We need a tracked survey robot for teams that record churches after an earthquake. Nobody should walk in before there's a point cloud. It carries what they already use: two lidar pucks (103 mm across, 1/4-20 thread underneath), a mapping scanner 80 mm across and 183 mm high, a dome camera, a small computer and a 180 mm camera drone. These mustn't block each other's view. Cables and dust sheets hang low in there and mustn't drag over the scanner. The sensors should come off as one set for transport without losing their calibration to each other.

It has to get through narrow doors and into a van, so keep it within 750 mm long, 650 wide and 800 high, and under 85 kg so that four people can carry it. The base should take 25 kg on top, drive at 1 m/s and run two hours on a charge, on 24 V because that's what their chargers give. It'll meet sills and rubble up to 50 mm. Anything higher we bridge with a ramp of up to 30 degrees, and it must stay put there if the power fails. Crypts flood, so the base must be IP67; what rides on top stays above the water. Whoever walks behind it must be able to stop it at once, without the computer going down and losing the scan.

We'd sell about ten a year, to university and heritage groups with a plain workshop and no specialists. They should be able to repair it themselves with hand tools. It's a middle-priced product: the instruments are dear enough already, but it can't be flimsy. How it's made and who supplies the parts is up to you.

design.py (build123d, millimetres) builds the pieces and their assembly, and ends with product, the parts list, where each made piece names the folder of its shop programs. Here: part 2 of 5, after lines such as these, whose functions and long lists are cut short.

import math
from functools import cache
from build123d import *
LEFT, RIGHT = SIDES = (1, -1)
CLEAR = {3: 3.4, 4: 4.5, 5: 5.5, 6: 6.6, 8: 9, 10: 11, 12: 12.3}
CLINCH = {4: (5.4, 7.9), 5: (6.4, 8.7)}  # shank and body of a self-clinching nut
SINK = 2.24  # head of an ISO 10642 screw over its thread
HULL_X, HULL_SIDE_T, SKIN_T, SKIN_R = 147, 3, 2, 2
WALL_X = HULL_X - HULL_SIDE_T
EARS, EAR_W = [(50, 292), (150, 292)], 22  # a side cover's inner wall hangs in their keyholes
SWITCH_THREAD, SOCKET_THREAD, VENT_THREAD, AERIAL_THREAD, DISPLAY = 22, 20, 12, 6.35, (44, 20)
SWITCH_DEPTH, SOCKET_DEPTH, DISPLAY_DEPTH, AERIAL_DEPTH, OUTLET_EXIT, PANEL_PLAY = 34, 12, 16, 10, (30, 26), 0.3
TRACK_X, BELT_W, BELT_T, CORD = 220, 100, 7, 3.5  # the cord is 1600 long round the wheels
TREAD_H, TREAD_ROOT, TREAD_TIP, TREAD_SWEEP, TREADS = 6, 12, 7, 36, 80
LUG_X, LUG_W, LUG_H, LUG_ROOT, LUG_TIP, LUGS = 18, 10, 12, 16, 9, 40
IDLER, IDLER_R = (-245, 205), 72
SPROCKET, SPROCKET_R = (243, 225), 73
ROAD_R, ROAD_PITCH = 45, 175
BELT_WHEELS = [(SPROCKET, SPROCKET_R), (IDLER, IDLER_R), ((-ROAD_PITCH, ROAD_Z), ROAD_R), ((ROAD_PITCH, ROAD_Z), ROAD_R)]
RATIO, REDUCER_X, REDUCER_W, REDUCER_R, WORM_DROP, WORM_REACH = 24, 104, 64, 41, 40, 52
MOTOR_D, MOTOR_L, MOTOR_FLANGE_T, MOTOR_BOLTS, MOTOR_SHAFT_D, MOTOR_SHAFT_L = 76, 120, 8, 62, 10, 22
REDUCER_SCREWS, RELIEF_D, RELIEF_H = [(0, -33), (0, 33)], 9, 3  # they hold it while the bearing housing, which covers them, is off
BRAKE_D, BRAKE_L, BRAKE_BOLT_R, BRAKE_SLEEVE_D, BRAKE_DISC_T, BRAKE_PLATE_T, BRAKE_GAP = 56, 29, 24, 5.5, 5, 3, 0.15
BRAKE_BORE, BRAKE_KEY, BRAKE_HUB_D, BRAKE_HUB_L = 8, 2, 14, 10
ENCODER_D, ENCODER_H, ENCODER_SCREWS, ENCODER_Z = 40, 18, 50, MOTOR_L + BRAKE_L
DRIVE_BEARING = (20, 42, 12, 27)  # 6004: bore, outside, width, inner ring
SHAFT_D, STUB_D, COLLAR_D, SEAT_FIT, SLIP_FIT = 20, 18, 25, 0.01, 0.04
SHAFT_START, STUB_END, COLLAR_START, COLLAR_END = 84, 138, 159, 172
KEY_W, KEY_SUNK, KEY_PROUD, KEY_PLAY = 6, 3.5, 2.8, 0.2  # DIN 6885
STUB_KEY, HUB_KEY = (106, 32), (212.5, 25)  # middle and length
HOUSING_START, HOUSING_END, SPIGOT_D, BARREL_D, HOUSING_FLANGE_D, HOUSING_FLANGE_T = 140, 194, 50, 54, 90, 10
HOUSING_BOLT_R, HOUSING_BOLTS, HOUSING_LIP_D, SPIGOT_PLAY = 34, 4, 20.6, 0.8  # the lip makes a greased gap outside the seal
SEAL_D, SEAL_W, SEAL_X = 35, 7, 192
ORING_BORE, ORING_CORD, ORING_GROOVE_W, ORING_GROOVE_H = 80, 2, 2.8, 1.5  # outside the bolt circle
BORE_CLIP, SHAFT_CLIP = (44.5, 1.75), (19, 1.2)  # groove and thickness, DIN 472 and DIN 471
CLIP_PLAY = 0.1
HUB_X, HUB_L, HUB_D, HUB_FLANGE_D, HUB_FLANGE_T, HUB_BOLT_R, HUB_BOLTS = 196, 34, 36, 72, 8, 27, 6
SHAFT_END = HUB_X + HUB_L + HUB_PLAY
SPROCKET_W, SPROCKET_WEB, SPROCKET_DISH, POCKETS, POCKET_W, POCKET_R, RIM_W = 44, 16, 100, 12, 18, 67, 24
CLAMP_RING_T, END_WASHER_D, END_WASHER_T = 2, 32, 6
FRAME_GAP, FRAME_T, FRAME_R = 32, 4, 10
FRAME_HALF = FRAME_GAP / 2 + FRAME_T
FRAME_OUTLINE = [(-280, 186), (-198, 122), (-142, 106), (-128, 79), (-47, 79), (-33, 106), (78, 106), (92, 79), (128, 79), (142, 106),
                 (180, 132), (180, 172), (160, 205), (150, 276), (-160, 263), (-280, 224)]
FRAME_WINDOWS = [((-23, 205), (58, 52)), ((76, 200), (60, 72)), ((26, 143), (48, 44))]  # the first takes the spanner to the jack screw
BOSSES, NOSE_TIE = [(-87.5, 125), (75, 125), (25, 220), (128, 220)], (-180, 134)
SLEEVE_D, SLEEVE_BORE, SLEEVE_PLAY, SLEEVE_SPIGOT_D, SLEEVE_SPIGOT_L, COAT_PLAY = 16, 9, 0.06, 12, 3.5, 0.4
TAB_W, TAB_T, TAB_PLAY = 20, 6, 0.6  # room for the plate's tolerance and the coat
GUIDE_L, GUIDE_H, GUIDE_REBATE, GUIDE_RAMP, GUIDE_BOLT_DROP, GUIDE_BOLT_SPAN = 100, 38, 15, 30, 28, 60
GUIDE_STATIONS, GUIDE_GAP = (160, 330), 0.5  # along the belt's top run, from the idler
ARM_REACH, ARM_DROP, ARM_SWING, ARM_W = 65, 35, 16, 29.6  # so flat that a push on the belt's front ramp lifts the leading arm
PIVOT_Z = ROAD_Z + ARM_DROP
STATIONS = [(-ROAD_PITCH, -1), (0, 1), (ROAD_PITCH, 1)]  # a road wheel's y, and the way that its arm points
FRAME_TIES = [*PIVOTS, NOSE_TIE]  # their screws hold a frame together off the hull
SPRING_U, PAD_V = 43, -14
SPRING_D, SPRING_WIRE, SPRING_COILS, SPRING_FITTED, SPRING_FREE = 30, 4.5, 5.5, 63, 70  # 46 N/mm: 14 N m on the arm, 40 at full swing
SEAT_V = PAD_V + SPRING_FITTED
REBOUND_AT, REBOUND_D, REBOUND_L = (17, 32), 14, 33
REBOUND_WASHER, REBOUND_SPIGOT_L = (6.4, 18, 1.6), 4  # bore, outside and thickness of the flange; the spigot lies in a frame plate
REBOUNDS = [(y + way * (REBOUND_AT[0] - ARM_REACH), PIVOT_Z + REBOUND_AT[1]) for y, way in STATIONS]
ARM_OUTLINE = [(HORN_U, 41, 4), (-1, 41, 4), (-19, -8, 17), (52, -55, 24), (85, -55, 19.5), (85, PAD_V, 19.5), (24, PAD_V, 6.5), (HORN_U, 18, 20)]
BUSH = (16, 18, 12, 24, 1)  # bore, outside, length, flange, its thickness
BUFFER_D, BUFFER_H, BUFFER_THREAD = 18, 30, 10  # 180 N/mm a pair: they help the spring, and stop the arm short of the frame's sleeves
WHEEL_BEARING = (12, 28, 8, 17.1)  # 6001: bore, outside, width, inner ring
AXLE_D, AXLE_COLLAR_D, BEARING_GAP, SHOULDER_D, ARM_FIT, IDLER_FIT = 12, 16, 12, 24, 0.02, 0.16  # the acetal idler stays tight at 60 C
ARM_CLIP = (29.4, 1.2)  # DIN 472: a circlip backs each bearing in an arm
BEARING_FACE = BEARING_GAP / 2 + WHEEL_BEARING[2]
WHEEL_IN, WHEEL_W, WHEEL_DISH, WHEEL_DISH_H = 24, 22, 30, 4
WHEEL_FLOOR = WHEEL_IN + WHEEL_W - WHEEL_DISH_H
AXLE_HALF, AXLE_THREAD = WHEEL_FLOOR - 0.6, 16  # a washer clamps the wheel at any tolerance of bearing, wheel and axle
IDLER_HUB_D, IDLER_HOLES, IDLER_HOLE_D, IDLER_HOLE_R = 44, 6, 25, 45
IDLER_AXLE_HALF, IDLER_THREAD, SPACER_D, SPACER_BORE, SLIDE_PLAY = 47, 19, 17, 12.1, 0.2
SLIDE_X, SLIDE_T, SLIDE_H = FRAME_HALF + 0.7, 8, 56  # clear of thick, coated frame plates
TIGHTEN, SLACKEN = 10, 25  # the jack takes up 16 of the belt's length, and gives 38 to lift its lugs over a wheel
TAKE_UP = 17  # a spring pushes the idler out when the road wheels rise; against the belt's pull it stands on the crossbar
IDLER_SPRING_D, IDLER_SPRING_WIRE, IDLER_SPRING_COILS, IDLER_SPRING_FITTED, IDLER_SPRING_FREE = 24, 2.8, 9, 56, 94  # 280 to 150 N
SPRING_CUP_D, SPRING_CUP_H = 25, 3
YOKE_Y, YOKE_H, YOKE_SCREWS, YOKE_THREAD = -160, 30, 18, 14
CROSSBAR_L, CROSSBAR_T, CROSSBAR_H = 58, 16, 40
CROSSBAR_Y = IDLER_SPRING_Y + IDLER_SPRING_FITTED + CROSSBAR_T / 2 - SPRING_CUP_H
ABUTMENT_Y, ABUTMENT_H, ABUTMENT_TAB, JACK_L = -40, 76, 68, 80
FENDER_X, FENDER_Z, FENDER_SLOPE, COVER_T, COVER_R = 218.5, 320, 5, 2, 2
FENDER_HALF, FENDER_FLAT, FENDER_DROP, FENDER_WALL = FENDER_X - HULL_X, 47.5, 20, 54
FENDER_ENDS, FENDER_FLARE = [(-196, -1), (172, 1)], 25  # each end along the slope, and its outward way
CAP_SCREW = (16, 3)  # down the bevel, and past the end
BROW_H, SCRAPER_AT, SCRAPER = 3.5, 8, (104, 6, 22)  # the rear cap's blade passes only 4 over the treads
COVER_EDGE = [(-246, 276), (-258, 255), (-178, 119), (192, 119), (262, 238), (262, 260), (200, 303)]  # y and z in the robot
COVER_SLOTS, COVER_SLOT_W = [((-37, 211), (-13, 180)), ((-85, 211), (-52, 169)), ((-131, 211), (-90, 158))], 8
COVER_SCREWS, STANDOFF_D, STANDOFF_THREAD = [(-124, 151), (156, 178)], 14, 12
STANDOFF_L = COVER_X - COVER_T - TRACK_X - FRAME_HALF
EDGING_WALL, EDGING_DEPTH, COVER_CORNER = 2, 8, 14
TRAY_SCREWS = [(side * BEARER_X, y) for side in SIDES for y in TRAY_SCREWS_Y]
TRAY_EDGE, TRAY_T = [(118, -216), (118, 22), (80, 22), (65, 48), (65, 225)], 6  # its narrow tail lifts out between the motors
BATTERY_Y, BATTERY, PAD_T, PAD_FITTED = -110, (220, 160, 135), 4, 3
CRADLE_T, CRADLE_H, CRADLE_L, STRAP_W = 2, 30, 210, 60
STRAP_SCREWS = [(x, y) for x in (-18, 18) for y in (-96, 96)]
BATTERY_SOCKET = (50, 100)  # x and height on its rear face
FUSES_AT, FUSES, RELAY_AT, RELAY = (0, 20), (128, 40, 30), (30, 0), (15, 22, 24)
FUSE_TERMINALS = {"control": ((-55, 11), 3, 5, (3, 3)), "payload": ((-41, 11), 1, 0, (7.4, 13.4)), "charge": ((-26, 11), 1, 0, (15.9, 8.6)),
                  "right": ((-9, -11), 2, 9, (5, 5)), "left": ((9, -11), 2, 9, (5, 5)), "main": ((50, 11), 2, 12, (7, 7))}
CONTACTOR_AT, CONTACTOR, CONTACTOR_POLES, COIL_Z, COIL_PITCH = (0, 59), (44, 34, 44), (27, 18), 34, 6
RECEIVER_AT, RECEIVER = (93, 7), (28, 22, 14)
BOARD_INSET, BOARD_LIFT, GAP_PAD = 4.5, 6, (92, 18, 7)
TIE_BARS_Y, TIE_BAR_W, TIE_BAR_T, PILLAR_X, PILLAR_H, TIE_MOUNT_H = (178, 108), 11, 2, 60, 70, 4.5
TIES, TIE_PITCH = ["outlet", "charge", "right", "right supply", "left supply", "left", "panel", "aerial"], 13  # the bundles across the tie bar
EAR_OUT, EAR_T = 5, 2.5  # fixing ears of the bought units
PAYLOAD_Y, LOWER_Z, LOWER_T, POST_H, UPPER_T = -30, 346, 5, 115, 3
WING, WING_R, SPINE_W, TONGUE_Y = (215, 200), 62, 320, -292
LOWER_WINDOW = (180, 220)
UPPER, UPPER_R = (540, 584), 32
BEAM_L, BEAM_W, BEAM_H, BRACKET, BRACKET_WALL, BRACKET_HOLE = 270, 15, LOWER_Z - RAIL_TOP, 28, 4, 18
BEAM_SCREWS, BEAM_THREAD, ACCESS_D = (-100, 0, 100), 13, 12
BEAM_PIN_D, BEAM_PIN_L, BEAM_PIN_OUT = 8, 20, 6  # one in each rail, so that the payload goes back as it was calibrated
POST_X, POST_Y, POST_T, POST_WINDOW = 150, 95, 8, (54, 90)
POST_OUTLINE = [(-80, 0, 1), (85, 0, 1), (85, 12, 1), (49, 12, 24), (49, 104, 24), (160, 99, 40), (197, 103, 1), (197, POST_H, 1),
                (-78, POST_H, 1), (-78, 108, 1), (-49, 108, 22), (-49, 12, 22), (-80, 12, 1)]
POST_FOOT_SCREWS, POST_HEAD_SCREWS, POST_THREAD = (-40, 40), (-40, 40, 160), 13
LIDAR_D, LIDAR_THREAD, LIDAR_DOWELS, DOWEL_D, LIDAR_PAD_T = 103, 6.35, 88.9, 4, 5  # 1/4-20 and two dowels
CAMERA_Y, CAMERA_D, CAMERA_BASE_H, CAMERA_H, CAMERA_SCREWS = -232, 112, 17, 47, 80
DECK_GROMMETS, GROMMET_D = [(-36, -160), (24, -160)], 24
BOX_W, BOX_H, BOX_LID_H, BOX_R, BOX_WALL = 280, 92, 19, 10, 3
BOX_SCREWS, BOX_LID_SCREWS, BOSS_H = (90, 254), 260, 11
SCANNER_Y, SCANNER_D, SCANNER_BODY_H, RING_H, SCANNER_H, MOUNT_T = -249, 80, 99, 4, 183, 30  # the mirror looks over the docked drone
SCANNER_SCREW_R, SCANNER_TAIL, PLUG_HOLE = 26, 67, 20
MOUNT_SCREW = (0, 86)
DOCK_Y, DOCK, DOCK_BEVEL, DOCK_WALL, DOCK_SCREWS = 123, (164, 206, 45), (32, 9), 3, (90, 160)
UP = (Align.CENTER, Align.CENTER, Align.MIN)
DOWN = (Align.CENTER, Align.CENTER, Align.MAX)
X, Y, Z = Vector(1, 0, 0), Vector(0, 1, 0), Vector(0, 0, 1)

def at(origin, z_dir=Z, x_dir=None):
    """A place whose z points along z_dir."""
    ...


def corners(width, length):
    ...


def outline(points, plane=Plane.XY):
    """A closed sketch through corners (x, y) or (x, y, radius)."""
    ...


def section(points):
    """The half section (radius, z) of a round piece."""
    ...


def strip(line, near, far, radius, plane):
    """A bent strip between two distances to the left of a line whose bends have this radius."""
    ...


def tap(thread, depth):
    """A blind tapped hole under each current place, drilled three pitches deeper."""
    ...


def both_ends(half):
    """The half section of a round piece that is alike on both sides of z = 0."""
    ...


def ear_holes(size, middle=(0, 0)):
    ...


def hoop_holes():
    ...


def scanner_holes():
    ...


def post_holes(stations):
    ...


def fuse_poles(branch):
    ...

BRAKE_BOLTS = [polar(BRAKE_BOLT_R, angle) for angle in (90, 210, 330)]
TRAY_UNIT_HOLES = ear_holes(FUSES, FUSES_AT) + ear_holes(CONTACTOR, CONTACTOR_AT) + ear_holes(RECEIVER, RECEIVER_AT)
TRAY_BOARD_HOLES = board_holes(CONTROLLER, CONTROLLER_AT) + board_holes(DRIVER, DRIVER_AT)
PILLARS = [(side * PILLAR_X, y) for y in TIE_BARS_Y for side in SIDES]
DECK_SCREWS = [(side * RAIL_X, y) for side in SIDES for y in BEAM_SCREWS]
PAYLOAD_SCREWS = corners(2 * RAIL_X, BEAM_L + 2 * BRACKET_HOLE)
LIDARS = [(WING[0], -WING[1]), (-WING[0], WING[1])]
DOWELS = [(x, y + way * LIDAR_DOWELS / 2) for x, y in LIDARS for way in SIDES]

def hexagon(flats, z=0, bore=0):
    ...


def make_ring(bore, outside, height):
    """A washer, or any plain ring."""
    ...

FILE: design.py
def make_stop_switch():
    with BuildPart() as switch:
        Cylinder(15, 11, align=UP)
        Cylinder(SWITCH_THREAD / 2, 14, align=DOWN)
        Box(16, 12, SWITCH_DEPTH, align=DOWN)
    return switch.part


def make_stop_head():
    with BuildPart() as head:
        revolve(section([(0, 11), (9, 11), (9, 20), (20, 20, 1.5), (20, 37, 9), (0, 37)]))
    return head.part


def make_key_switch():
    with BuildPart() as switch:
        Cone(15, 12, 9, align=UP)
        Cylinder(SWITCH_THREAD / 2, 14, align=DOWN)
        Box(16, 12, SWITCH_DEPTH, align=DOWN)
        extrude(section([(-4, 8), (4, 8), (4, 14), (11, 16, 3), (11, 34, 6), (-11, 34, 6), (-11, 16, 3), (-4, 14)]), 1.2, both=True)
    return switch.part


@cache
def make_panel_socket():
    with BuildPart() as socket:
        Cylinder(13, 2.5, align=UP)
        Cylinder(SOCKET_THREAD / 2, 2 * SOCKET_DEPTH)
        with Locations((0, 0, 3)):
            Cylinder(8.5, 9, align=UP, mode=Mode.SUBTRACT)
    return socket.part


def make_socket_cap():
    with BuildPart() as cap:
        revolve(section([(0, 12), (SOCKET_THREAD / 2, 12), (SOCKET_THREAD / 2, 3), (12, 3), (12, 14, 1), (0, 14)]))
    return cap.part


def make_outlet_plug():
    """Angled, with its cable leaving along y."""
    with BuildPart() as plug:
        revolve(section([(0, 3), (8.3, 3), (8.3, 12), (SOCKET_THREAD / 2, 12), (SOCKET_THREAD / 2, 3),
                         (12.5, 3), (12.5, 15), (10, 15), (10, 37, 5), (0, 37)]))
        with Locations(at((0, 0, OUTLET_EXIT[1]), Y)):
            Cone(8, 6.5, OUTLET_EXIT[0], align=UP)
    return plug.part


def make_display():
    with BuildPart() as display:
        with BuildSketch():
            RectangleRounded(DISPLAY[0] + 6, DISPLAY[1] + 6, 2)
        extrude(amount=2.5)
        with BuildSketch():
            RectangleRounded(*DISPLAY, 1)
        extrude(amount=-DISPLAY_DEPTH)
    return display.part


def make_aerial():
    with BuildPart() as aerial:
        Cone(5, 4, 22, align=UP)
        fillet(aerial.edges().sort_by(Axis.Z)[-1], 2)
        Cylinder(AERIAL_THREAD / 2, AERIAL_DEPTH, align=DOWN)
    return aerial.part


def make_vent():
    with BuildPart() as vent:
        extrude(hexagon(17), 3)
        Cylinder(8, 7, align=UP)
        Cylinder(VENT_THREAD / 2, 8, align=DOWN)
        Cylinder(3.5, 8, align=DOWN, mode=Mode.SUBTRACT)
    return vent.part


# ---------------------------------------------------------------- Battery and electrics in the hull


def make_tray():
    with BuildPart() as tray:
        with BuildSketch():
            add(outline([(x, y, 8) for x, y in TRAY_EDGE] + [(-x, y, 8) for x, y in reversed(TRAY_EDGE)]))
            with Locations((0, BATTERY_Y)):
                RectangleRounded(BATTERY[0] - 60, BATTERY[1] - 20, 15, mode=Mode.SUBTRACT)
                with Locations(*STRAP_SCREWS):
                    Circle(2.5, mode=Mode.SUBTRACT)
            with Locations(*TRAY_UNIT_HOLES, *TRAY_BOARD_HOLES, *PILLARS):
                Circle(1.5, mode=Mode.SUBTRACT)
        extrude(amount=TRAY_T, dir=Z)
        with Locations(*[(x, y, TRAY_T) for x, y in TRAY_SCREWS]):
            CounterSinkHole(CLEAR[5] / 2, SINK * 2.5, counter_sink_angle=90)
    return tray.part


def make_battery_cradle():
    half = BATTERY[0] / 2 + 1
    with BuildPart() as cradle:
        line = [(half, CRADLE_H), (half, CRADLE_T), (-half, CRADLE_T), (-half, CRADLE_H)]
        extrude(strip(line, 0, CRADLE_T, CRADLE_T, Plane.XZ), CRADLE_L / 2, both=True)
        with Locations(*STRAP_SCREWS):
            Hole(CLEAR[5] / 2)
    return cradle.part


def make_battery_pad():
    with BuildPart() as pad:
        with BuildSketch():
            RectangleRounded(BATTERY[0] - 10, BATTERY[1] - 10, 5)
        extrude(amount=PAD_T)
    return pad.part


def make_battery_strap():
    half, top = BATTERY[1] / 2 + 0.3 + CRADLE_T / 2, PAD_FITTED + BATTERY[2] + CRADLE_T / 2
    foot = CRADLE_T / 2
    with BuildPart() as strap:
        line = [(-CRADLE_L / 2, foot), (-half, foot), (-half, top), (half, top), (half, foot), (CRADLE_L / 2, foot)]
        extrude(strip(line, -foot, foot, 1.5 * CRADLE_T, Plane.YZ), STRAP_W / 2, both=True)
        with Locations(*STRAP_SCREWS):
            Hole(CLEAR[5] / 2)
    return strap.part


def make_gap_pad():
    with BuildPart() as pad:
        Box(*GAP_PAD, align=UP)
    return pad.part


def socket(size):
    """The mouth of a socket under each current place"""
    Box(*size, 2, align=DOWN, mode=Mode.SUBTRACT)


def make_battery():
    with BuildPart() as battery:
        Box(*BATTERY, align=UP)
        fillet(battery.edges(), 5)
        with Locations(at((BATTERY_SOCKET[0], BATTERY[1] / 2, BATTERY_SOCKET[1]), Y)):
            socket((21.4, 10.4))  # XT90
    return battery.part


def unit_case(size):
    """The case of a bought unit, with a fixing ear at each side."""
    with BuildPart() as case:
        Box(*size, align=UP)
        fillet(case.edges().filter_by(Axis.Z), 3)
        with BuildSketch():
            SlotOverall(size[0] + 4 * EAR_OUT, 2 * EAR_OUT)
        extrude(amount=EAR_T)
        with Locations(*ear_holes(size)):
            Hole(CLEAR[3] / 2)
    return case.part


def make_fuse_block():
    with BuildPart() as block:
        add(unit_case(FUSES))
        with Locations((0, 0, FUSES[2])):
            for branch, ((x, y), *_, mouth) in FUSE_TERMINALS.items():
                with Locations((x, -y)):
                    Box(5, 16, 8, align=UP)
                with Locations(*fuse_poles(branch)):
                    socket(mouth)
            with Locations(RELAY_AT):
                Box(*RELAY, align=UP)
    return block.part


def make_contactor():
    """A pole for each track, from the front to the rear; the coil's terminals look along +x."""
    with BuildPart() as contactor:
        add(unit_case(CONTACTOR))
        with Locations((0, 0, CONTACTOR[2])):
            Box(CONTACTOR[0] - 8, 3, 5, align=UP)
            with GridLocations(*CONTACTOR_POLES, 2, 2):
                socket((5, 5))
        with Locations(at((CONTACTOR[0] / 2, 0, COIL_Z), X)), GridLocations(COIL_PITCH, 0, 2, 1):
            socket((3, 3))
    return contactor.part


def make_receiver():
    with BuildPart() as receiver:
        add(unit_case(RECEIVER))
    return receiver.part


@cache
def make_tie_bar():
    """The bundles cross the boards on it, each tied to the bridge between two slots."""
    with BuildPart() as bar:
        with BuildSketch():
            SlotCenterToCenter(2 * PILLAR_X, TIE_BAR_W)
            with GridLocations(2 * PILLAR_X, 0, 2, 1):
                Circle(CLEAR[3] / 2, mode=Mode.SUBTRACT)
            with GridLocations(TIE_PITCH, 0, len(TIES) + 1, 1):
                RectangleRounded(6, 5, 1, mode=Mode.SUBTRACT)
        extrude(amount=TIE_BAR_T)
    return bar.part


@cache
def make_tie_mount():
    with BuildPart() as mount:
        Box(19, 19, 1.5, align=UP)
        Box(9, 9, TIE_MOUNT_H, align=UP)
        with Locations((0, 0, 1.5)):
            Box(4, 9, 1.6, align=UP, mode=Mode.SUBTRACT)
    return mount.part


# ---------------------------------------------------------------- Drive


@cache
def make_reducer_case(side):
    """Output along z, worm along x under it, mounting flange toward this side."""
    reach = WALL_X - REDUCER_X
    with BuildPart() as case:
        Cylinder(REDUCER_R, REDUCER_W)
        fillet(case.edges().filter_by(GeomType.CIRCLE), 4)
        with Locations(at((0, 0, 0), side * Z)):
            Cylinder(REDUCER_R, reach, align=UP)
        with Locations(at((-WORM_REACH, -WORM_DROP, 0), X)):
            Cylinder(20, WORM_REACH + 38, align=UP)
        with BuildSketch(Plane((-WORM_REACH, -WORM_DROP, 0), Y, X)):
            RectangleRounded(MOTOR_D, MOTOR_D, 7)
            with GridLocations(MOTOR_BOLTS, MOTOR_BOLTS, 2, 2):
                Circle(2.5, mode=Mode.SUBTRACT)
        extrude(amount=10)
        Cylinder(REDUCER_R - 5, 24.4, mode=Mode.SUBTRACT)
        Hole(15.03)
        with Locations(at((-WORM_REACH, -WORM_DROP, 0), X)):
            Cylinder(9.03, WORM_REACH + 32.2, align=UP, mode=Mode.SUBTRACT)
            Cylinder(15, 3, align=UP, mode=Mode.SUBTRACT)  # the motor's pilot
        with Locations(at((0, 0, side * reach), side * Z)):
            Cylinder((SPIGOT_D + SLIP_FIT) / 2, WALL_X - HOUSING_START + 1, align=DOWN, mode=Mode.SUBTRACT)
            with PolarLocations(HOUSING_BOLT_R, HOUSING_BOLTS, 45):
                tap(6, 14)
            with Locations(*REDUCER_SCREWS):
                tap(4, 10)
    return case.part


def keyed_bore(bore):
    """DIN 6885, the keyway toward +x."""
    with BuildSketch() as sketch:
        Circle(bore / 2)
        Rectangle(bore / 2 + KEY_PROUD, KEY_W, align=(Align.MIN, Align.CENTER))
    return sketch.sketch


@cache
def make_reducer_wheel():
    with BuildPart() as wheel:
        Cylinder(15, REDUCER_W)
        Cylinder(WORM_DROP - 9.2, 24)
        extrude(keyed_bore(STUB_D), REDUCER_W, both=True, mode=Mode.SUBTRACT)
        ends = wheel.faces().sort_by(Axis.Z)
        chamfer([edge for end in (ends[0], ends[-1]) for edge in end.inner_wires()[0].edges()], 1)
    return wheel.part


def flatted_shaft():
    with BuildSketch() as sketch:
        Circle(MOTOR_SHAFT_D / 2)
        with Locations((MOTOR_SHAFT_D / 2, 0)):
            Rectangle(2, MOTOR_SHAFT_D, mode=Mode.SUBTRACT)
    return sketch.sketch


@cache
def make_reducer_worm():
    """Like the motor's parts it lies along z, from the motor's flange."""
    with BuildPart() as worm:
        with Locations((0, 0, -3.2)):
            Cylinder(9, WORM_REACH + 28.8, align=DOWN)
        extrude(flatted_shaft(), -MOTOR_SHAFT_L, mode=Mode.SUBTRACT)
    return worm.part


@cache
def make_motor_stator():
    with BuildPart() as stator:
        Cylinder(MOTOR_D / 2 - 0.5, MOTOR_L, align=UP)
        fillet(stator.edges().sort_by(Axis.Z)[-1], 4)
        with BuildSketch():
            RectangleRounded(MOTOR_D, MOTOR_D, 7)
            with GridLocations(MOTOR_BOLTS, MOTOR_BOLTS, 2, 2):
                Circle(CLEAR[5] / 2, mode=Mode.SUBTRACT)
        extrude(amount=MOTOR_FLANGE_T)
        Cylinder(15 - SLIP_FIT / 2, 3, align=DOWN)
        with Locations((0, 0, 10)):  # bore of the magnets
            Cylinder(26, MOTOR_L - 20, align=UP, mode=Mode.SUBTRACT)
        with Locations((0, 0, MOTOR_L - 20)), GridLocations(0, 40.4, 1, 2):  # brushes
            Box(8, 16, 12)
        Hole(MOTOR_SHAFT_D / 2 + 0.03)
        with Locations((0, 0, MOTOR_L)), Locations(*BRAKE_BOLTS):
            tap(3, 7)
    return stator.part


@cache
def make_motor_rotor():
    shaft, tail = MOTOR_SHAFT_D / 2, BRAKE_BORE / 2
    with BuildPart() as rotor:
        revolve(section([(0, -3.2), (shaft, -3.2), (shaft, 10.1), (8, 10.1), (8, 14), (25, 20), (25, 84), (12, 90), (12, MOTOR_L - 10.1),
                         (shaft, MOTOR_L - 10.1), (shaft, MOTOR_L), (tail, MOTOR_L), (tail, ENCODER_Z + 10), (0, ENCODER_Z + 10)]))
        extrude(flatted_shaft(), -MOTOR_SHAFT_L)
        with Locations((0, tail, MOTOR_L)):  # the brake's key
            Box(BRAKE_KEY, BRAKE_KEY, BRAKE_HUB_L, align=UP)
    return rotor.part


@cache
def make_brake_body():
    """Coil and springs, on three sleeves over the motor's steel end; the encoder sits on its back."""
    with BuildPart() as body:
        with Locations((0, 0, BRAKE_L)):
            Cylinder(BRAKE_D / 2, BRAKE_L - BRAKE_DISC_T - BRAKE_PLATE_T - BRAKE_GAP, align=DOWN)
        chamfer(body.edges().sort_by(Axis.Z)[-1], 0.5)
        Hole(BRAKE_HUB_D / 2 + 0.5)
        with Locations(*BRAKE_BOLTS):
            Cylinder(BRAKE_SLEEVE_D / 2, BRAKE_L, align=UP)
            Hole(1.6)
        with Locations((0, 0, BRAKE_L)), GridLocations(ENCODER_SCREWS, 0, 2, 1):
            tap(3, 7)
    return body.part


@cache
def make_brake_plate():
    with BuildPart() as plate:
        with BuildSketch(Plane.XY.offset(BRAKE_DISC_T)):
            Circle(BRAKE_D / 2 - 0.5)
            Circle(BRAKE_HUB_D / 2 + 0.5, mode=Mode.SUBTRACT)
            with Locations(*BRAKE_BOLTS):
                Circle(BRAKE_SLEEVE_D / 2 + 0.2, mode=Mode.SUBTRACT)
        extrude(amount=BRAKE_PLATE_T)
    return plate.part


@cache
def make_brake_disc():
    with BuildPart() as disc:
        Cylinder(BRAKE_BOLT_R - BRAKE_SLEEVE_D / 2 - 1, BRAKE_DISC_T, align=UP)
        Cylinder(BRAKE_HUB_D / 2, BRAKE_HUB_L, align=UP)
        Hole(BRAKE_BORE / 2)
        with Locations((0, BRAKE_BORE / 2)):
            Box(BRAKE_KEY, BRAKE_KEY, BRAKE_HUB_L, align=UP, mode=Mode.SUBTRACT)
    return disc.part


@cache
def make_encoder():
    with BuildPart() as encoder:
        Cylinder(ENCODER_D / 2, ENCODER_H, align=UP)
        with BuildSketch():
            SlotCenterToCenter(ENCODER_SCREWS, 2 * EAR_OUT)
        extrude(amount=EAR_T)
        Cylinder(13, 12, align=UP, mode=Mode.SUBTRACT)
        with GridLocations(ENCODER_SCREWS, 0, 2, 1):
            Hole(CLEAR[3] / 2)
    return encoder.part


def housing_outside():
    """Radius and x, from the spigot to the nose."""
    spigot, flange, barrel, face = SPIGOT_D / 2, HOUSING_FLANGE_D / 2, BARREL_D / 2, HULL_X + HOUSING_FLANGE_T
    points = [(spigot - 0.5, HOUSING_START), (spigot, HOUSING_START + 0.5), (spigot, HULL_X), (flange - 0.5, HULL_X), (flange, HULL_X + 0.5),
              (flange, face - 0.5), (flange - 0.5, face), (barrel + 1, face), (barrel, face + 1),
              (barrel, HOUSING_END - 3), (barrel - 3, HOUSING_END)]
    return [(r, x - HULL_X) for r, x in points]


def housing_inside():
    seat, shoulder = DRIVE_BEARING[1] / 2 - SEAT_FIT / 2, COLLAR_END + DRIVE_BEARING[2]
    points = [(seat + 0.5, HOUSING_START), (seat, HOUSING_START + 1), (seat, shoulder), (SEAL_D / 2 + 0.4, shoulder), (SEAL_D / 2, shoulder + 1),
              (SEAL_D / 2, SEAL_X), (HOUSING_LIP_D / 2, SEAL_X), (HOUSING_LIP_D / 2, HOUSING_END)]
    return [(r, x - HULL_X) for r, x in points]


@cache
def make_bearing_housing():
    groove, thick = BORE_CLIP
    with BuildPart() as housing:
        revolve(section(housing_outside() + housing_inside()[::-1]))
        with Locations((0, 0, COLLAR_START - DRIVE_BEARING[2] - HULL_X)):
            Cylinder(groove / 2, thick + CLIP_PLAY, align=DOWN, mode=Mode.SUBTRACT)
        with BuildSketch():
            Circle((ORING_BORE + ORING_CORD + ORING_GROOVE_W) / 2)
            Circle((ORING_BORE + ORING_CORD - ORING_GROOVE_W) / 2, mode=Mode.SUBTRACT)
        extrude(amount=ORING_GROOVE_H, mode=Mode.SUBTRACT)
        with PolarLocations(HOUSING_BOLT_R, HOUSING_BOLTS, 45):
            Hole(CLEAR[6] / 2)
        with Locations(*REDUCER_SCREWS):
            Hole(RELIEF_D / 2, RELIEF_H)
    return housing.part


def shaft_outside():
    """Radius and length from the reducer's end."""
    stub, seat, hub, collar = (STUB_D - SLIP_FIT) / 2, (SHAFT_D + SEAT_FIT) / 2, (SHAFT_D - SLIP_FIT) / 2, COLLAR_D / 2
    step = COLLAR_END + DRIVE_BEARING[2]
    points = [(stub - 1, SHAFT_START), (stub, SHAFT_START + 1), (stub, STUB_END), (seat, STUB_END + 3), (seat, COLLAR_START), (collar, COLLAR_START),
              (collar, COLLAR_END), (seat, COLLAR_END), (seat, step), (hub, step + 0.5), (hub, SHAFT_END - 2), (hub - 1, SHAFT_END)]
    return [(r, x - SHAFT_START) for r, x in points]


@cache
def make_drive_shaft():
    length, (groove, thick) = SHAFT_END - SHAFT_START, SHAFT_CLIP
    with BuildPart() as shaft:
        revolve(section([(0, 0), *shaft_outside(), (0, length)]))
        with BuildSketch(Plane.XY.offset(HUB_X - SHAFT_START)):
            Circle(SHAFT_D)
            Circle(groove / 2, mode=Mode.SUBTRACT)
        extrude(amount=-thick - CLIP_PLAY, mode=Mode.SUBTRACT)
        for (middle, key), diameter in ((STUB_KEY, STUB_D), (HUB_KEY, SHAFT_D)):
            with BuildSketch(Plane((diameter / 2 - KEY_SUNK, 0, middle - SHAFT_START), Z, X)):
                SlotOverall(key + KEY_PLAY, KEY_W)
            extrude(amount=KEY_W, mode=Mode.SUBTRACT)
        with Locations((0, 0, length)):
            tap(8, AXLE_THREAD)
    return shaft.part


def hub_outside():
    boss, pilot, flange = HUB_D / 2, (HUB_D - 0.1) / 2, HUB_FLANGE_D / 2
    face = TRACK_X - SPROCKET_WEB / 2 - HUB_X
    back = face - HUB_FLANGE_T
    return [(boss - 1, 0), (boss, 1), (boss, back), (flange - 0.5, back), (flange, back + 0.5),
            (flange, face - 0.5), (flange - 0.5, face), (pilot, face), (pilot, HUB_L - 1), (pilot - 1, HUB_L)]


@cache
def make_hub():
    bore = SHAFT_D / 2
    with BuildPart() as hub:
        revolve(section([*hub_outside(), (bore, HUB_L), (bore, 0.4), (bore + 0.4, 0)]))
        extrude(keyed_bore(SHAFT_D), HUB_L, mode=Mode.SUBTRACT)
        with PolarLocations(HUB_BOLT_R, HUB_BOLTS):
            Hole(3)
    return hub.part


def sprocket_dish():
    """Radius and z of one side's recess, from its mouth to the bore."""
    dish, bore, face, web = SPROCKET_DISH / 2, HUB_D / 2, SPROCKET_W / 2, SPROCKET_WEB / 2
    return [(dish, face), (dish - 4, web), (bore + 1, web), (bore, web - 1)]


@cache
def make_sprocket():
    """The rim between the two rows of pockets runs between the belt's lugs."""
    face = SPROCKET_W / 2
    with BuildPart() as sprocket:
        revolve(section(both_ends([(SPROCKET_R, face - 1), (SPROCKET_R - 1, face), *sprocket_dish()])))
        for way in SIDES:
            with BuildSketch(Plane.XY.offset(way * RIM_W / 2)):
                with PolarLocations(POCKET_R + POCKET_W / 2, POCKETS):
                    SlotCenterToCenter(POCKET_W, POCKET_W)
            extrude(amount=way * face, mode=Mode.SUBTRACT)
        with PolarLocations(HUB_BOLT_R, HUB_BOLTS):
            Hole(CLEAR[6] / 2)
    return sprocket.part


@cache
def make_clamp_ring():
    """Spreads the screws' load over the sprocket's web."""
    with BuildPart() as ring:
        Cylinder(HUB_FLANGE_D / 2, CLAMP_RING_T, align=UP)
        Hole(HUB_D / 2 + 0.5)
        with PolarLocations(HUB_BOLT_R, HUB_BOLTS):
            Hole(CLEAR[6] / 2)
    return ring.part


def make_hub_washer():
    return make_ring(SLEEVE_BORE, END_WASHER_D, END_WASHER_T)


# ---------------------------------------------------------------- Track


@cache
def belt_normals():
    """The outward direction, in radians, of the straight run that leaves each wheel."""
    angles = []
    for ((y0, z0), r0), ((y1, z1), r1) in zip(BELT_WHEELS, BELT_WHEELS[1:] + BELT_WHEELS[:1]):
        angles.append((math.atan2(z1 - z0, y1 - y0) - math.acos((r0 - r1) / math.hypot(y1 - y0, z1 - z0))) % math.tau)
    return angles


def on_wheel(wheel, angle, height):
    (y, z), radius = BELT_WHEELS[wheel % len(BELT_WHEELS)]
    return Vector(0, y + (radius + height) * math.cos(angle), z + (radius + height) * math.sin(angle))


@cache
def belt_stretches():
    """Wheel, first and last angle, wrapped length and free length along the cord, from the sprocket's rearmost point."""
    ends = [*belt_normals(), math.tau]
    stretches = []
    for wheel, (start, end) in enumerate(zip([0, *ends], ends)):
        radius = BELT_WHEELS[wheel % len(BELT_WHEELS)][1] + CORD
        free = (on_wheel(wheel + 1, end, 0) - on_wheel(wheel, end, 0)).length if end < math.tau else 0
        stretches.append((wheel, start, end, radius * (end - start), free))
    return stretches


def on_belt(x, along, height):
    """A point of the belt: across it, along its cord, and over its inner face."""
    along %= sum(wrap + free for *_, wrap, free in belt_stretches())
    for wheel, start, end, wrap, free in belt_stretches():
        if along <= wrap + 1e-9:
            return x * X + on_wheel(wheel, start + (end - start) * along / wrap, height)
        if along <= wrap + free:
            return x * X + on_wheel(wheel, end, height) + Vector(0, -math.sin(end), math.cos(end)) * (along - wrap)
        along -= wrap + free


def belt_loop(height):
    normals = belt_normals()
    with BuildSketch(Plane.YZ) as loop:
        with BuildLine():
            for wheel, (start, end) in enumerate(zip([normals[-1] - math.tau, *normals], normals)):
                points = [on_wheel(wheel, angle, height) for angle in (start, (start + end) / 2, end)] + [on_wheel(wheel + 1, end, height)]
                flat = [(p.Y, p.Z) for p in points]
                ThreePointArc(*flat[:3])
                Line(*flat[2:])
        make_face()
    return loop.sketch


def belt_tooth(x, along, root, tip, foot, top):
    points = [on_belt(x, along + shift, height) for shift, height in ((-root / 2, foot), (root / 2, foot), (tip / 2, top), (-tip / 2, top))]
    return Wire.make_polygon(points)


@cache
def make_track():
    length = sum(wrap + free for *_, wrap, free in belt_stretches())
    chevrons = [Solid.make_loft([belt_tooth(share * BELT_W / 2, k * length / TREADS - abs(share) * TREAD_SWEEP,
                                            TREAD_ROOT, TREAD_TIP, BELT_T - 1, BELT_T + TREAD_H)
                                 for share in (-1, -0.5, 0, 0.5, 1)], ruled=True) for k in range(TREADS)]
    lugs = [Solid.make_loft([belt_tooth(side * LUG_X + way * LUG_W / 2, k * length / LUGS, LUG_ROOT, LUG_TIP, 2, -LUG_H)
                             for way in SIDES], ruled=True)
            for side in SIDES for k in range(LUGS)]
    with BuildPart() as track:
        extrude(belt_loop(BELT_T), BELT_W / 2, both=True)
        extrude(belt_loop(0), BELT_W / 2, both=True, mode=Mode.SUBTRACT)
        add(chevrons + lugs)
    return track.part


def top_run(along, drop):
    """y and z under the belt's top run, from where it meets the idler."""
    angle = belt_normals()[0]
    point = on_wheel(1, angle, -GUIDE_GAP - drop) + Vector(0, math.sin(angle), -math.cos(angle)) * along
    return point.Y, point.Z


GUIDE_BOLTS = [top_run(station + way * GUIDE_BOLT_SPAN / 2, GUIDE_BOLT_DROP) for station in GUIDE_STATIONS for way in SIDES]


def frame_plate():
    travel, reach = TIGHTEN + SLACKEN, TIGHTEN + TAKE_UP
    with BuildSketch() as plate:
        add(outline([(*p, FRAME_R) for p in FRAME_OUTLINE]))
        for middle, size in FRAME_WINDOWS:
            with Locations(middle):
                RectangleRounded(*size, FRAME_R, mode=Mode.SUBTRACT)
        for places, diameter in ((BOSSES + FRAME_TIES, SLEEVE_SPIGOT_D + COAT_PLAY), (REBOUNDS, REBOUND_D + COAT_PLAY), (GUIDE_BOLTS, CLEAR[6])):
            with Locations(*places):
                Circle(diameter / 2, mode=Mode.SUBTRACT)
        with Locations(*[(y + way * (SPRING_U - ARM_REACH), PIVOT_Z + SEAT_V + (TAB_T - TAB_PLAY) / 2) for y, way in STATIONS]):
            Rectangle(TAB_W + TAB_PLAY, TAB_T + TAB_PLAY, mode=Mode.SUBTRACT)
        with Locations((ABUTMENT_Y + (TAB_T - TAB_PLAY) / 2, IDLER[1])):
            Rectangle(TAB_T + TAB_PLAY, ABUTMENT_TAB + TAB_PLAY, mode=Mode.SUBTRACT)
        # ways of the tensioner: the idler's is open to the front, and the crossbar meets the ends of its window
        with Locations((IDLER[0] - reach / 2, IDLER[1])):
            SlotCenterToCenter(reach + 2 * SLACKEN + 1, SPACER_D + 2 * SLIDE_PLAY, mode=Mode.SUBTRACT)
        with Locations((YOKE_Y - CROSSBAR_T / 2 - reach - 1, IDLER[1])):
            Rectangle(CROSSBAR_Y - YOKE_Y + reach, YOKE_H + 2, align=(Align.MIN, Align.CENTER), mode=Mode.SUBTRACT)
        with Locations((CROSSBAR_Y + travel / 2 - TIGHTEN, IDLER[1])):
            Rectangle(CROSSBAR_T + travel, CROSSBAR_H + TAB_PLAY, mode=Mode.SUBTRACT)
    return plate.sketch


@cache
def make_inner_plate():
    with BuildPart() as plate:
        extrude(frame_plate(), FRAME_T / 2, both=True)
    return plate.part


def make_outer_plate(side):
    with BuildPart() as plate:
        extrude(frame_plate(), FRAME_T / 2, both=True)
        with Locations(*[at((y, z, -side * FRAME_T / 2), -side * Z) for y, z in COVER_SCREWS]):
            CounterSinkHole(CLEAR[4] / 2, SINK * 2, counter_sink_angle=90)
    return plate.part


def sleeve_end():
    """Radius and z from the running face to the end of a spigot."""
    face, spigot, shoulder = (SLEEVE_D - SLEEVE_PLAY) / 2, SLEEVE_SPIGOT_D / 2, FRAME_GAP / 2
    end = shoulder + SLEEVE_SPIGOT_L
    return [(face, shoulder - 0.3), (face - 0.3, shoulder), (spigot, shoulder), (spigot, end - 0.5), (spigot - 0.5, end)]


@cache
def make_sleeve():
    """Spaces the frame plates, with a spigot in each, and is the pivot of an arm."""
    with BuildPart() as sleeve:
        revolve(section(both_ends([*sleeve_end(), (SLEEVE_BORE / 2, FRAME_GAP / 2 + SLEEVE_SPIGOT_L)])))
    return sleeve.part


def rebound_washer_outside():
    """Radius and z from the spigot's end to the flange's face."""
    _, outside, thick = REBOUND_WASHER
    spigot, flange, end = REBOUND_D / 2, outside / 2, -REBOUND_SPIGOT_L
    return [(spigot - 0.5, end), (spigot, end + 0.5), (spigot, 0), (flange, 0), (flange, thick - 0.3), (flange - 0.3, thick)]


@cache
def make_rebound_washer():
    """Stepped: it carries the rebound bush's steel sleeve in a frame plate."""
    bore, _, thick = REBOUND_WASHER
    with BuildPart() as washer:
        revolve(section([*rebound_washer_outside(), (bore / 2, thick), (bore / 2, -REBOUND_SPIGOT_L)]))
    return washer.part


@cache
def make_swing_arm():
    with BuildPart() as arm:
        extrude(outline(ARM_OUTLINE), ARM_W / 2, both=True)
        Hole(BUSH[1] / 2)
        with Locations((ARM_REACH, -ARM_DROP)):
            Hole((WHEEL_BEARING[1] - ARM_FIT) / 2)
        with Locations(*[at((ARM_REACH, -ARM_DROP, way * BEARING_GAP / 2), way * Z) for way in SIDES]):
            Cylinder(ARM_CLIP[0] / 2, ARM_CLIP[1] + CLIP_PLAY, align=DOWN, mode=Mode.SUBTRACT)
        faces = arm.faces().sort_by(Axis.Z)
        chamfer([edge for face in (faces[0], faces[-1]) for wire in face.inner_wires() for edge in wire.edges()], 0.5)
        with Locations(at((SPRING_U, PAD_V, 0), Y)):
            tap(6, BUFFER_THREAD)
    return arm.part


def tabbed_plate(length, tab):
    """Lies between the frame plates, with a tab in each."""
    with BuildSketch() as plate:
        Rectangle(length, FRAME_GAP - COAT_PLAY)
        RectangleRounded(tab, 2 * FRAME_HALF - 1, 1)
    return plate.sketch


@cache
def make_spring_seat():
    with BuildPart() as seat:
        extrude(tabbed_plate(SPRING_D + 2, TAB_W), TAB_T)
        Hole(3)
    return seat.part


@cache
def make_spring():
    with BuildPart() as spring:
        Cylinder(SPRING_D / 2, SPRING_FITTED, align=UP)
        Hole(SPRING_D / 2 - SPRING_WIRE)
    return spring.part


def axle_half(length, end_d):
    """Radius and z from the collar to one end: a tight seat for the bearing, then the rest."""
    collar, seat, end = AXLE_COLLAR_D / 2, (AXLE_D + SEAT_FIT) / 2, end_d / 2
    return [(collar, BEARING_GAP / 2), (seat, BEARING_GAP / 2), (seat, BEARING_FACE - 0.5), (end, BEARING_FACE), (end, length - 1), (end - 1, length)]


@cache
def make_wheel_axle():
    with BuildPart() as axle:
        revolve(section(both_ends([*axle_half(AXLE_HALF, AXLE_D - SLIP_FIT), (0, AXLE_HALF)])))
        with Locations(*[at((0, 0, way * AXLE_HALF), way * Z) for way in SIDES]):
            tap(6, AXLE_THREAD)
    return axle.part

def road_wheel_outside():
    """Radius and z from the track's middle; the nose bears on the inner ring only."""
    rim, face = ROAD_R, WHEEL_IN + WHEEL_W
    return [(SPACER_D / 2, BEARING_FACE), (SPACER_D / 2 + 10, WHEEL_IN), (rim - 1, WHEEL_IN), (rim, WHEEL_IN + 1), (rim, face - 1), (rim - 1, face)]


@cache
def make_road_wheel():
    bore, dish = AXLE_D / 2, WHEEL_DISH / 2
    with BuildPart() as wheel:
        revolve(section([*road_wheel_outside(), (dish + 2, WHEEL_IN + WHEEL_W), (dish, WHEEL_FLOOR), (bore, WHEEL_FLOOR), (bore, BEARING_FACE)]))
    return wheel.part


def idler_outside():
    """Radius and z of one side, from the hub's face to the rim."""
    hub = IDLER_HUB_D / 2
    return [(hub, BEARING_FACE), (hub + 2, RIM_W / 2), (IDLER_R - 2, RIM_W / 2), (IDLER_R, RIM_W / 2 - 2)]


def idler_seat():
    seat = (WHEEL_BEARING[1] - IDLER_FIT) / 2
    return [(seat + 0.5, BEARING_FACE), (seat, BEARING_FACE - 1), (seat, BEARING_GAP / 2), (SHOULDER_D / 2, BEARING_GAP / 2)]


@cache
def make_idler():
    with BuildPart() as idler:
        revolve(section(both_ends(idler_outside()[::-1] + idler_seat())))
        with PolarLocations(IDLER_HOLE_R, IDLER_HOLES):
            Hole(IDLER_HOLE_D / 2)
    return idler.part


@cache
def make_idler_axle():
    with BuildPart() as axle:
        revolve(section(both_ends([*axle_half(IDLER_AXLE_HALF, AXLE_D), (0, IDLER_AXLE_HALF)])))
    return axle.part


@cache
def make_idler_spacer():
    """Runs in the slot of a frame plate."""
    with BuildPart() as spacer:
        Cylinder(SPACER_D / 2, SLIDE_X - BEARING_FACE, align=UP)
        chamfer(spacer.edges().filter_by(GeomType.CIRCLE), 0.3)
        Hole(SPACER_BORE / 2)
    return spacer.part


@cache
def make_slide_plate():
    """The crossbar's end runs in its window."""
    window, half = CROSSBAR_Y - IDLER[0] + TAKE_UP / 2, SLIDE_H / 2
    end = window + (CROSSBAR_T + TAKE_UP) / 2 + 10
    with BuildPart() as plate:
        extrude(outline([(-22, -19, 14), (40, -half, 20), (end, -half, 4), (end, half, 4), (40, half, 20), (-22, 19, 14)]), SLIDE_T, dir=Z)
        Hole(CLEAR[12] / 2)
        with Locations((YOKE_Y - IDLER[0], 0)), GridLocations(0, YOKE_SCREWS, 1, 2):
            Hole(CLEAR[6] / 2)
        with Locations((window, 0)):
            Box(CROSSBAR_T + TAKE_UP, CROSSBAR_H + TAB_PLAY, SLIDE_T, align=UP, mode=Mode.SUBTRACT)
    return plate.part


@cache
def make_yoke():
    """Joins the slide plates; the idler's spring stands in its cup."""
    with BuildPart() as yoke:
        Box(2 * SLIDE_X, YOKE_H, CROSSBAR_T)
        with Locations((0, 0, CROSSBAR_T / 2)):
            Hole(SPRING_CUP_D / 2, SPRING_CUP_H)
        with Locations(*[at((side * SLIDE_X, way * YOKE_SCREWS / 2, 0), side * X) for side in SIDES for way in SIDES]):
            tap(6, YOKE_THREAD)
    return yoke.part


@cache
def make_idler_spring():
    with BuildPart() as spring:
        Cylinder(IDLER_SPRING_D / 2, IDLER_SPRING_FITTED, align=UP)
        Hole(IDLER_SPRING_D / 2 - IDLER_SPRING_WIRE)
    return spring.part


@cache
def make_crossbar():
    """The nut of the jack screw, which runs along z."""
    with BuildPart() as bar:
        Box(CROSSBAR_L, CROSSBAR_H, CROSSBAR_T)
        Hole(5)
        with Locations((0, 0, -CROSSBAR_T / 2)):
            Hole(SPRING_CUP_D / 2, SPRING_CUP_H)
        with Locations(at((CROSSBAR_L / 2, 0, 0), X)):  # the set screw that locks it
            Cylinder(3, CROSSBAR_L / 2, align=DOWN, mode=Mode.SUBTRACT)
            Hole(CLEAR[6] / 2, SLIDE_T)
    return bar.part


@cache
def make_abutment():
    with BuildPart() as abutment:
        extrude(tabbed_plate(ABUTMENT_H, ABUTMENT_TAB), TAB_T)
        Hole(5.15)
    return abutment.part


@cache
def make_belt_guide():
    """Its rib carries the top run between the lugs."""
    lean = GUIDE_H / 2 * math.tan(math.radians(GUIDE_RAMP))
    top, foot = GUIDE_L / 2 - lean, GUIDE_L / 2 + lean
    with BuildPart() as guide:
        extrude(section([(-top, 0), (top, 0), (foot, -GUIDE_H), (-foot, -GUIDE_H)]), FRAME_GAP / 2, both=True)
        with GridLocations(0, RIM_W + FRAME_GAP, 1, 2):
            Box(2 * GUIDE_L, FRAME_GAP, GUIDE_REBATE, align=DOWN, mode=Mode.SUBTRACT)
        with Locations(*[at((way * GUIDE_BOLT_SPAN / 2, 0, -GUIDE_BOLT_DROP), Y) for way in SIDES]):
            Hole(CLEAR[6] / 2)
    return guide.part


# ---------------------------------------------------------------- Side covers

FENDER_PLANE = Plane.XY.rotated((FENDER_SLOPE, 0, 0))
FENDER_LINE = [(-FENDER_HALF, -FENDER_DROP), (-FENDER_FLAT, 0), (FENDER_FLAT, 0), (FENDER_HALF, -FENDER_DROP)]  # outer face
BEVEL_W = math.hypot(FENDER_HALF - FENDER_FLAT, FENDER_DROP)


def bevel_plane(side):
    """On a fender's bevel: x runs down it from the top crease, z points out."""
    down = Vector(side * (FENDER_HALF - FENDER_FLAT), 0, -FENDER_DROP).normalized()
    return Plane((side * FENDER_FLAT, 0, 0), down, down.cross(side * Y))


def on_fender(along, drop):
    """y and z in the robot, along a fender's slope and under its top."""
    point = FENDER_PLANE.from_local_coords((0, along, -drop))
    return point.Y, FENDER_Z + point.Z


def make_side_cover(side):
    (front, _), (rear, _) = FENDER_ENDS
    start, end = front - FENDER_FLARE, rear + FENDER_FLARE
    skirt = FENDER_DROP + 3
    flank = Plane((FENDER_HALF - COVER_T, 0, -FENDER_Z), Y, X)
    with BuildPart() as cover:
        line = [(-FENDER_HALF, -FENDER_WALL), *FENDER_LINE, (FENDER_HALF, -skirt)]
        across = Plane(FENDER_PLANE.from_local_coords((0, start, 0)), X, -FENDER_PLANE.y_dir)
        extrude(strip(line, -COVER_T, 0, COVER_R + COVER_T, across), end - start, dir=FENDER_PLANE.y_dir)
        # the top is shorter than the walls, and the bevels flare out between them
        for station, way in FENDER_ENDS:
            with BuildSketch(FENDER_PLANE), Locations((0, station + way * FENDER_FLARE)):
                Rectangle(2 * FENDER_FLAT, 2 * FENDER_FLARE)
            extrude(amount=2 * COVER_T, both=True, mode=Mode.SUBTRACT)
            for bevel in SIDES:
                flare = [(-3, 0), (3, 0), (BEVEL_W - 3, FENDER_FLARE), (BEVEL_W - 3, 2 * FENDER_FLARE), (-3, 2 * FENDER_FLARE)]
                plane = Plane(FENDER_PLANE.location * bevel_plane(bevel).location)
                extrude(outline([(u, bevel * (station + way * past)) for u, past in flare], plane), 2 * COVER_T, both=True, mode=Mode.SUBTRACT)
                with Locations(plane.location * Pos(CAP_SCREW[0], bevel * (station + way * CAP_SCREW[1]))):
                    Hole(CLINCH[4][0] / 2, 2 * COVER_T)
        edge = [(*p, COVER_CORNER) for p in COVER_EDGE[1:-1]]
        extrude(outline([on_fender(start, skirt), COVER_EDGE[0], *edge, COVER_EDGE[-1], on_fender(end, skirt)], flank), COVER_T, dir=X)
        with BuildSketch(flank):
            for (y0, z0), (y1, z1) in COVER_SLOTS:
                SlotCenterPoint(((y0 + y1) / 2, (z0 + z1) / 2), (y1, z1), COVER_SLOT_W)
            with Locations(*COVER_SCREWS):
                Circle(CLEAR[5] / 2)
        extrude(amount=COVER_T, mode=Mode.SUBTRACT)
        with Locations(*[at((-FENDER_HALF, y, z - FENDER_Z), X) for y, z in EARS]):
            Hole(CLINCH[5][0] / 2, 2 * COVER_T)
        if side == RIGHT:
            mirror(about=Plane.YZ, mode=Mode.REPLACE)
    return cover.part


@cache
def make_cover_standoff():
    with BuildPart() as standoff:
        Cylinder(STANDOFF_D / 2, STANDOFF_L, align=UP)
        chamfer(standoff.edges().filter_by(GeomType.CIRCLE), 0.5)
        for thread, place in ((4, at((0, 0, 0), -Z)), (5, at((0, 0, STANDOFF_L)))):
            with Locations(place):
                tap(thread, STANDOFF_THREAD)
    return standoff.part


@cache
def make_edging():
    """U-section trim, as it lies round a side cover."""
    with BuildPart() as edging:
        extrude(strip(COVER_EDGE, -EDGING_WALL, EDGING_DEPTH, COVER_CORNER, Plane.XY), COVER_T / 2 + EDGING_WALL, both=True)
        extrude(strip(COVER_EDGE, 0, EDGING_DEPTH + 1, COVER_CORNER, Plane.XY), COVER_T / 2, both=True, mode=Mode.SUBTRACT)
    return edging.part


@cache
def make_fender_cap():
    """Lies on a fender's end, which it passes along +y; the brow hides the sheet's edge."""
    with BuildPart() as cap:
        extrude(strip(FENDER_LINE, 0, 3, COVER_R + COVER_T, Plane.XZ), 40, both=True)
        with Locations((0, 0.5, 0)):
            Box(2 * FENDER_FLAT - 4, 30, BROW_H, align=(Align.CENTER, Align.MIN, Align.MAX))
        profile = [(-18, 4), (-18, -1), (-6, -11), (16, -22), (34, -22), (25, -7), (13, 4)]
        extrude(outline(profile, Plane.YZ), FENDER_HALF, both=True, mode=Mode.INTERSECT)
        with Locations(at((0, 15.3, 1.9), X), at((0, 18.4, -1), X)):  # two grooves across the brow
            Cylinder(1.2, 2 * FENDER_FLAT - 16, mode=Mode.SUBTRACT)
        with Locations(*[bevel_plane(side).location * Pos(CAP_SCREW[0], side * CAP_SCREW[1]) for side in SIDES]):
            Hole(CLEAR[4] / 2, 4)
    return cap.part


@cache
def make_scraper_cap():
    """The rear cap: its blade keeps fingers and stones out of the narrowing gap between belt and fender."""
    width, thick, depth = SCRAPER
    with BuildPart() as cap:
        add(make_fender_cap())
        half = [(FENDER_FLAT - 5, 1), (FENDER_FLAT - 5, -4), (width / 2, -12), (width / 2, -depth)]
        extrude(outline(half + [(-x, z) for x, z in reversed(half)], Plane.XZ.offset(-SCRAPER_AT)), thick / 2, both=True)
        for x in (-width / 3, 0, width / 3):
            extrude(outline([(SCRAPER_AT, -2), (20, -2), (SCRAPER_AT, -depth)], Plane.YZ.offset(x)), 2, both=True)
    return cap.part


# ---------------------------------------------------------------- Payload frame


@cache
def make_beam():
    """Stands on a rail, with a corner bracket at each end."""
    with BuildPart() as beam:
        Box(BEAM_L, BEAM_W, BEAM_H, align=UP)
        with Locations(*[at((x, 0, BEAM_H)) for x in BEAM_SCREWS], *[at((way * BEAM_L / 2, 0, BRACKET_HOLE), way * X) for way in SIDES]):
            tap(6, BEAM_THREAD)
        Hole((BEAM_PIN_D - ARM_FIT) / 2, BEAM_PIN_L - BEAM_PIN_OUT)
    return beam.part


def make_lower_deck():
    """Its four wings are the outriggers, and its tongue carries the camera."""
    x, y = WING
    with BuildPart() as deck:
        with BuildSketch() as plan:
            with GridLocations(0, 2 * y, 1, 2):
                SlotCenterToCenter(2 * x, 2 * WING_R)
            Rectangle(SPINE_W, 2 * y)
            fillet(plan.vertices().filter_by(lambda v: abs(abs(v.X) - SPINE_W / 2) < 0.01), 20)
            add(outline([(-x, -y), (-x, -y - WING_R), (-50, TONGUE_Y, 200), (50, TONGUE_Y, 200), (x, -y - WING_R), (x, -y)]))
            RectangleRounded(*LOWER_WINDOW, 6, mode=Mode.SUBTRACT)
            holes = [(post_holes(POST_FOOT_SCREWS), CLEAR[4]), (corners(*BOX_SCREWS), CLINCH[5][0]), (LIDARS, 6.8), (DOWELS, DOWEL_D),
                     ([(side * CAMERA_SCREWS / 2, CAMERA_Y) for side in SIDES], CLEAR[4]), (DECK_GROMMETS, GROMMET_D),
                     (PAYLOAD_SCREWS, ACCESS_D)]  # over the four screws that free the whole payload
            for places, diameter in holes:
                with Locations(*places):
                    Circle(diameter / 2, mode=Mode.SUBTRACT)
        extrude(amount=LOWER_T, dir=Z)
        with Locations(*[(*place, LOWER_T) for place in DECK_SCREWS]):
            CounterSinkHole(CLEAR[6] / 2, SINK * 3, counter_sink_angle=90)
    return deck.part


@cache
def make_post():
    """Its long arm carries the overhang of the upper deck."""
    with BuildPart() as post:
        with BuildSketch():
            add(outline(POST_OUTLINE))
            with Locations((0, POST_H / 2 + 3)):
                SlotOverall(POST_WINDOW[1], POST_WINDOW[0], rotation=90, mode=Mode.SUBTRACT)
        extrude(amount=POST_T / 2, both=True)
        with Locations(*[at((u, 0, 0), -Y) for u in POST_FOOT_SCREWS], *[at((u, POST_H, 0), Y) for u in POST_HEAD_SCREWS[:-1]]):
            tap(4, POST_THREAD)
        with Locations(at((POST_HEAD_SCREWS[-1], POST_H, 0), Y)):
            Hole(2)
    return post.part


def scanner_pattern():
    """The holes that upper deck and scanner mount share."""
    with BuildSketch() as holes:
        for places, diameter in ((scanner_holes(), CLEAR[4]), (hoop_holes(), CLEAR[3]), ([(0, SCANNER_TAIL)], PLUG_HOLE)):
            with Locations(*places):
                Circle(diameter / 2)
    return holes.sketch


def make_upper_deck():
    with BuildPart() as deck:
        with BuildSketch():
            RectangleRounded(*UPPER, UPPER_R)
            with Locations(*post_holes(POST_HEAD_SCREWS)):
                Circle(CLEAR[4] / 2, mode=Mode.SUBTRACT)
            with Locations((0, DOCK_Y)), GridLocations(*DOCK_SCREWS, 2, 2):
                Circle(2, mode=Mode.SUBTRACT)
            with Locations((0, SCANNER_Y)):
                add(scanner_pattern(), mode=Mode.SUBTRACT)
                with Locations(MOUNT_SCREW):
                    Circle(CLINCH[4][0] / 2, mode=Mode.SUBTRACT)
            with Locations(*PAYLOAD_SCREWS, *corners(BOX_LID_SCREWS, BOX_LID_SCREWS)):  # for a straight driver
                Circle(ACCESS_D / 2, mode=Mode.SUBTRACT)
        extrude(amount=UPPER_T)
    return deck.part


def box_room():
    """The inside of box and lid, less the corner pillars."""
    inside = BOX_W - 2 * BOX_WALL
    with BuildSketch() as room:
        Rectangle(inside, inside)
        with GridLocations(inside, inside, 2, 2):
            RectangleRounded(26, 26, 6, mode=Mode.SUBTRACT)
    return room.sketch
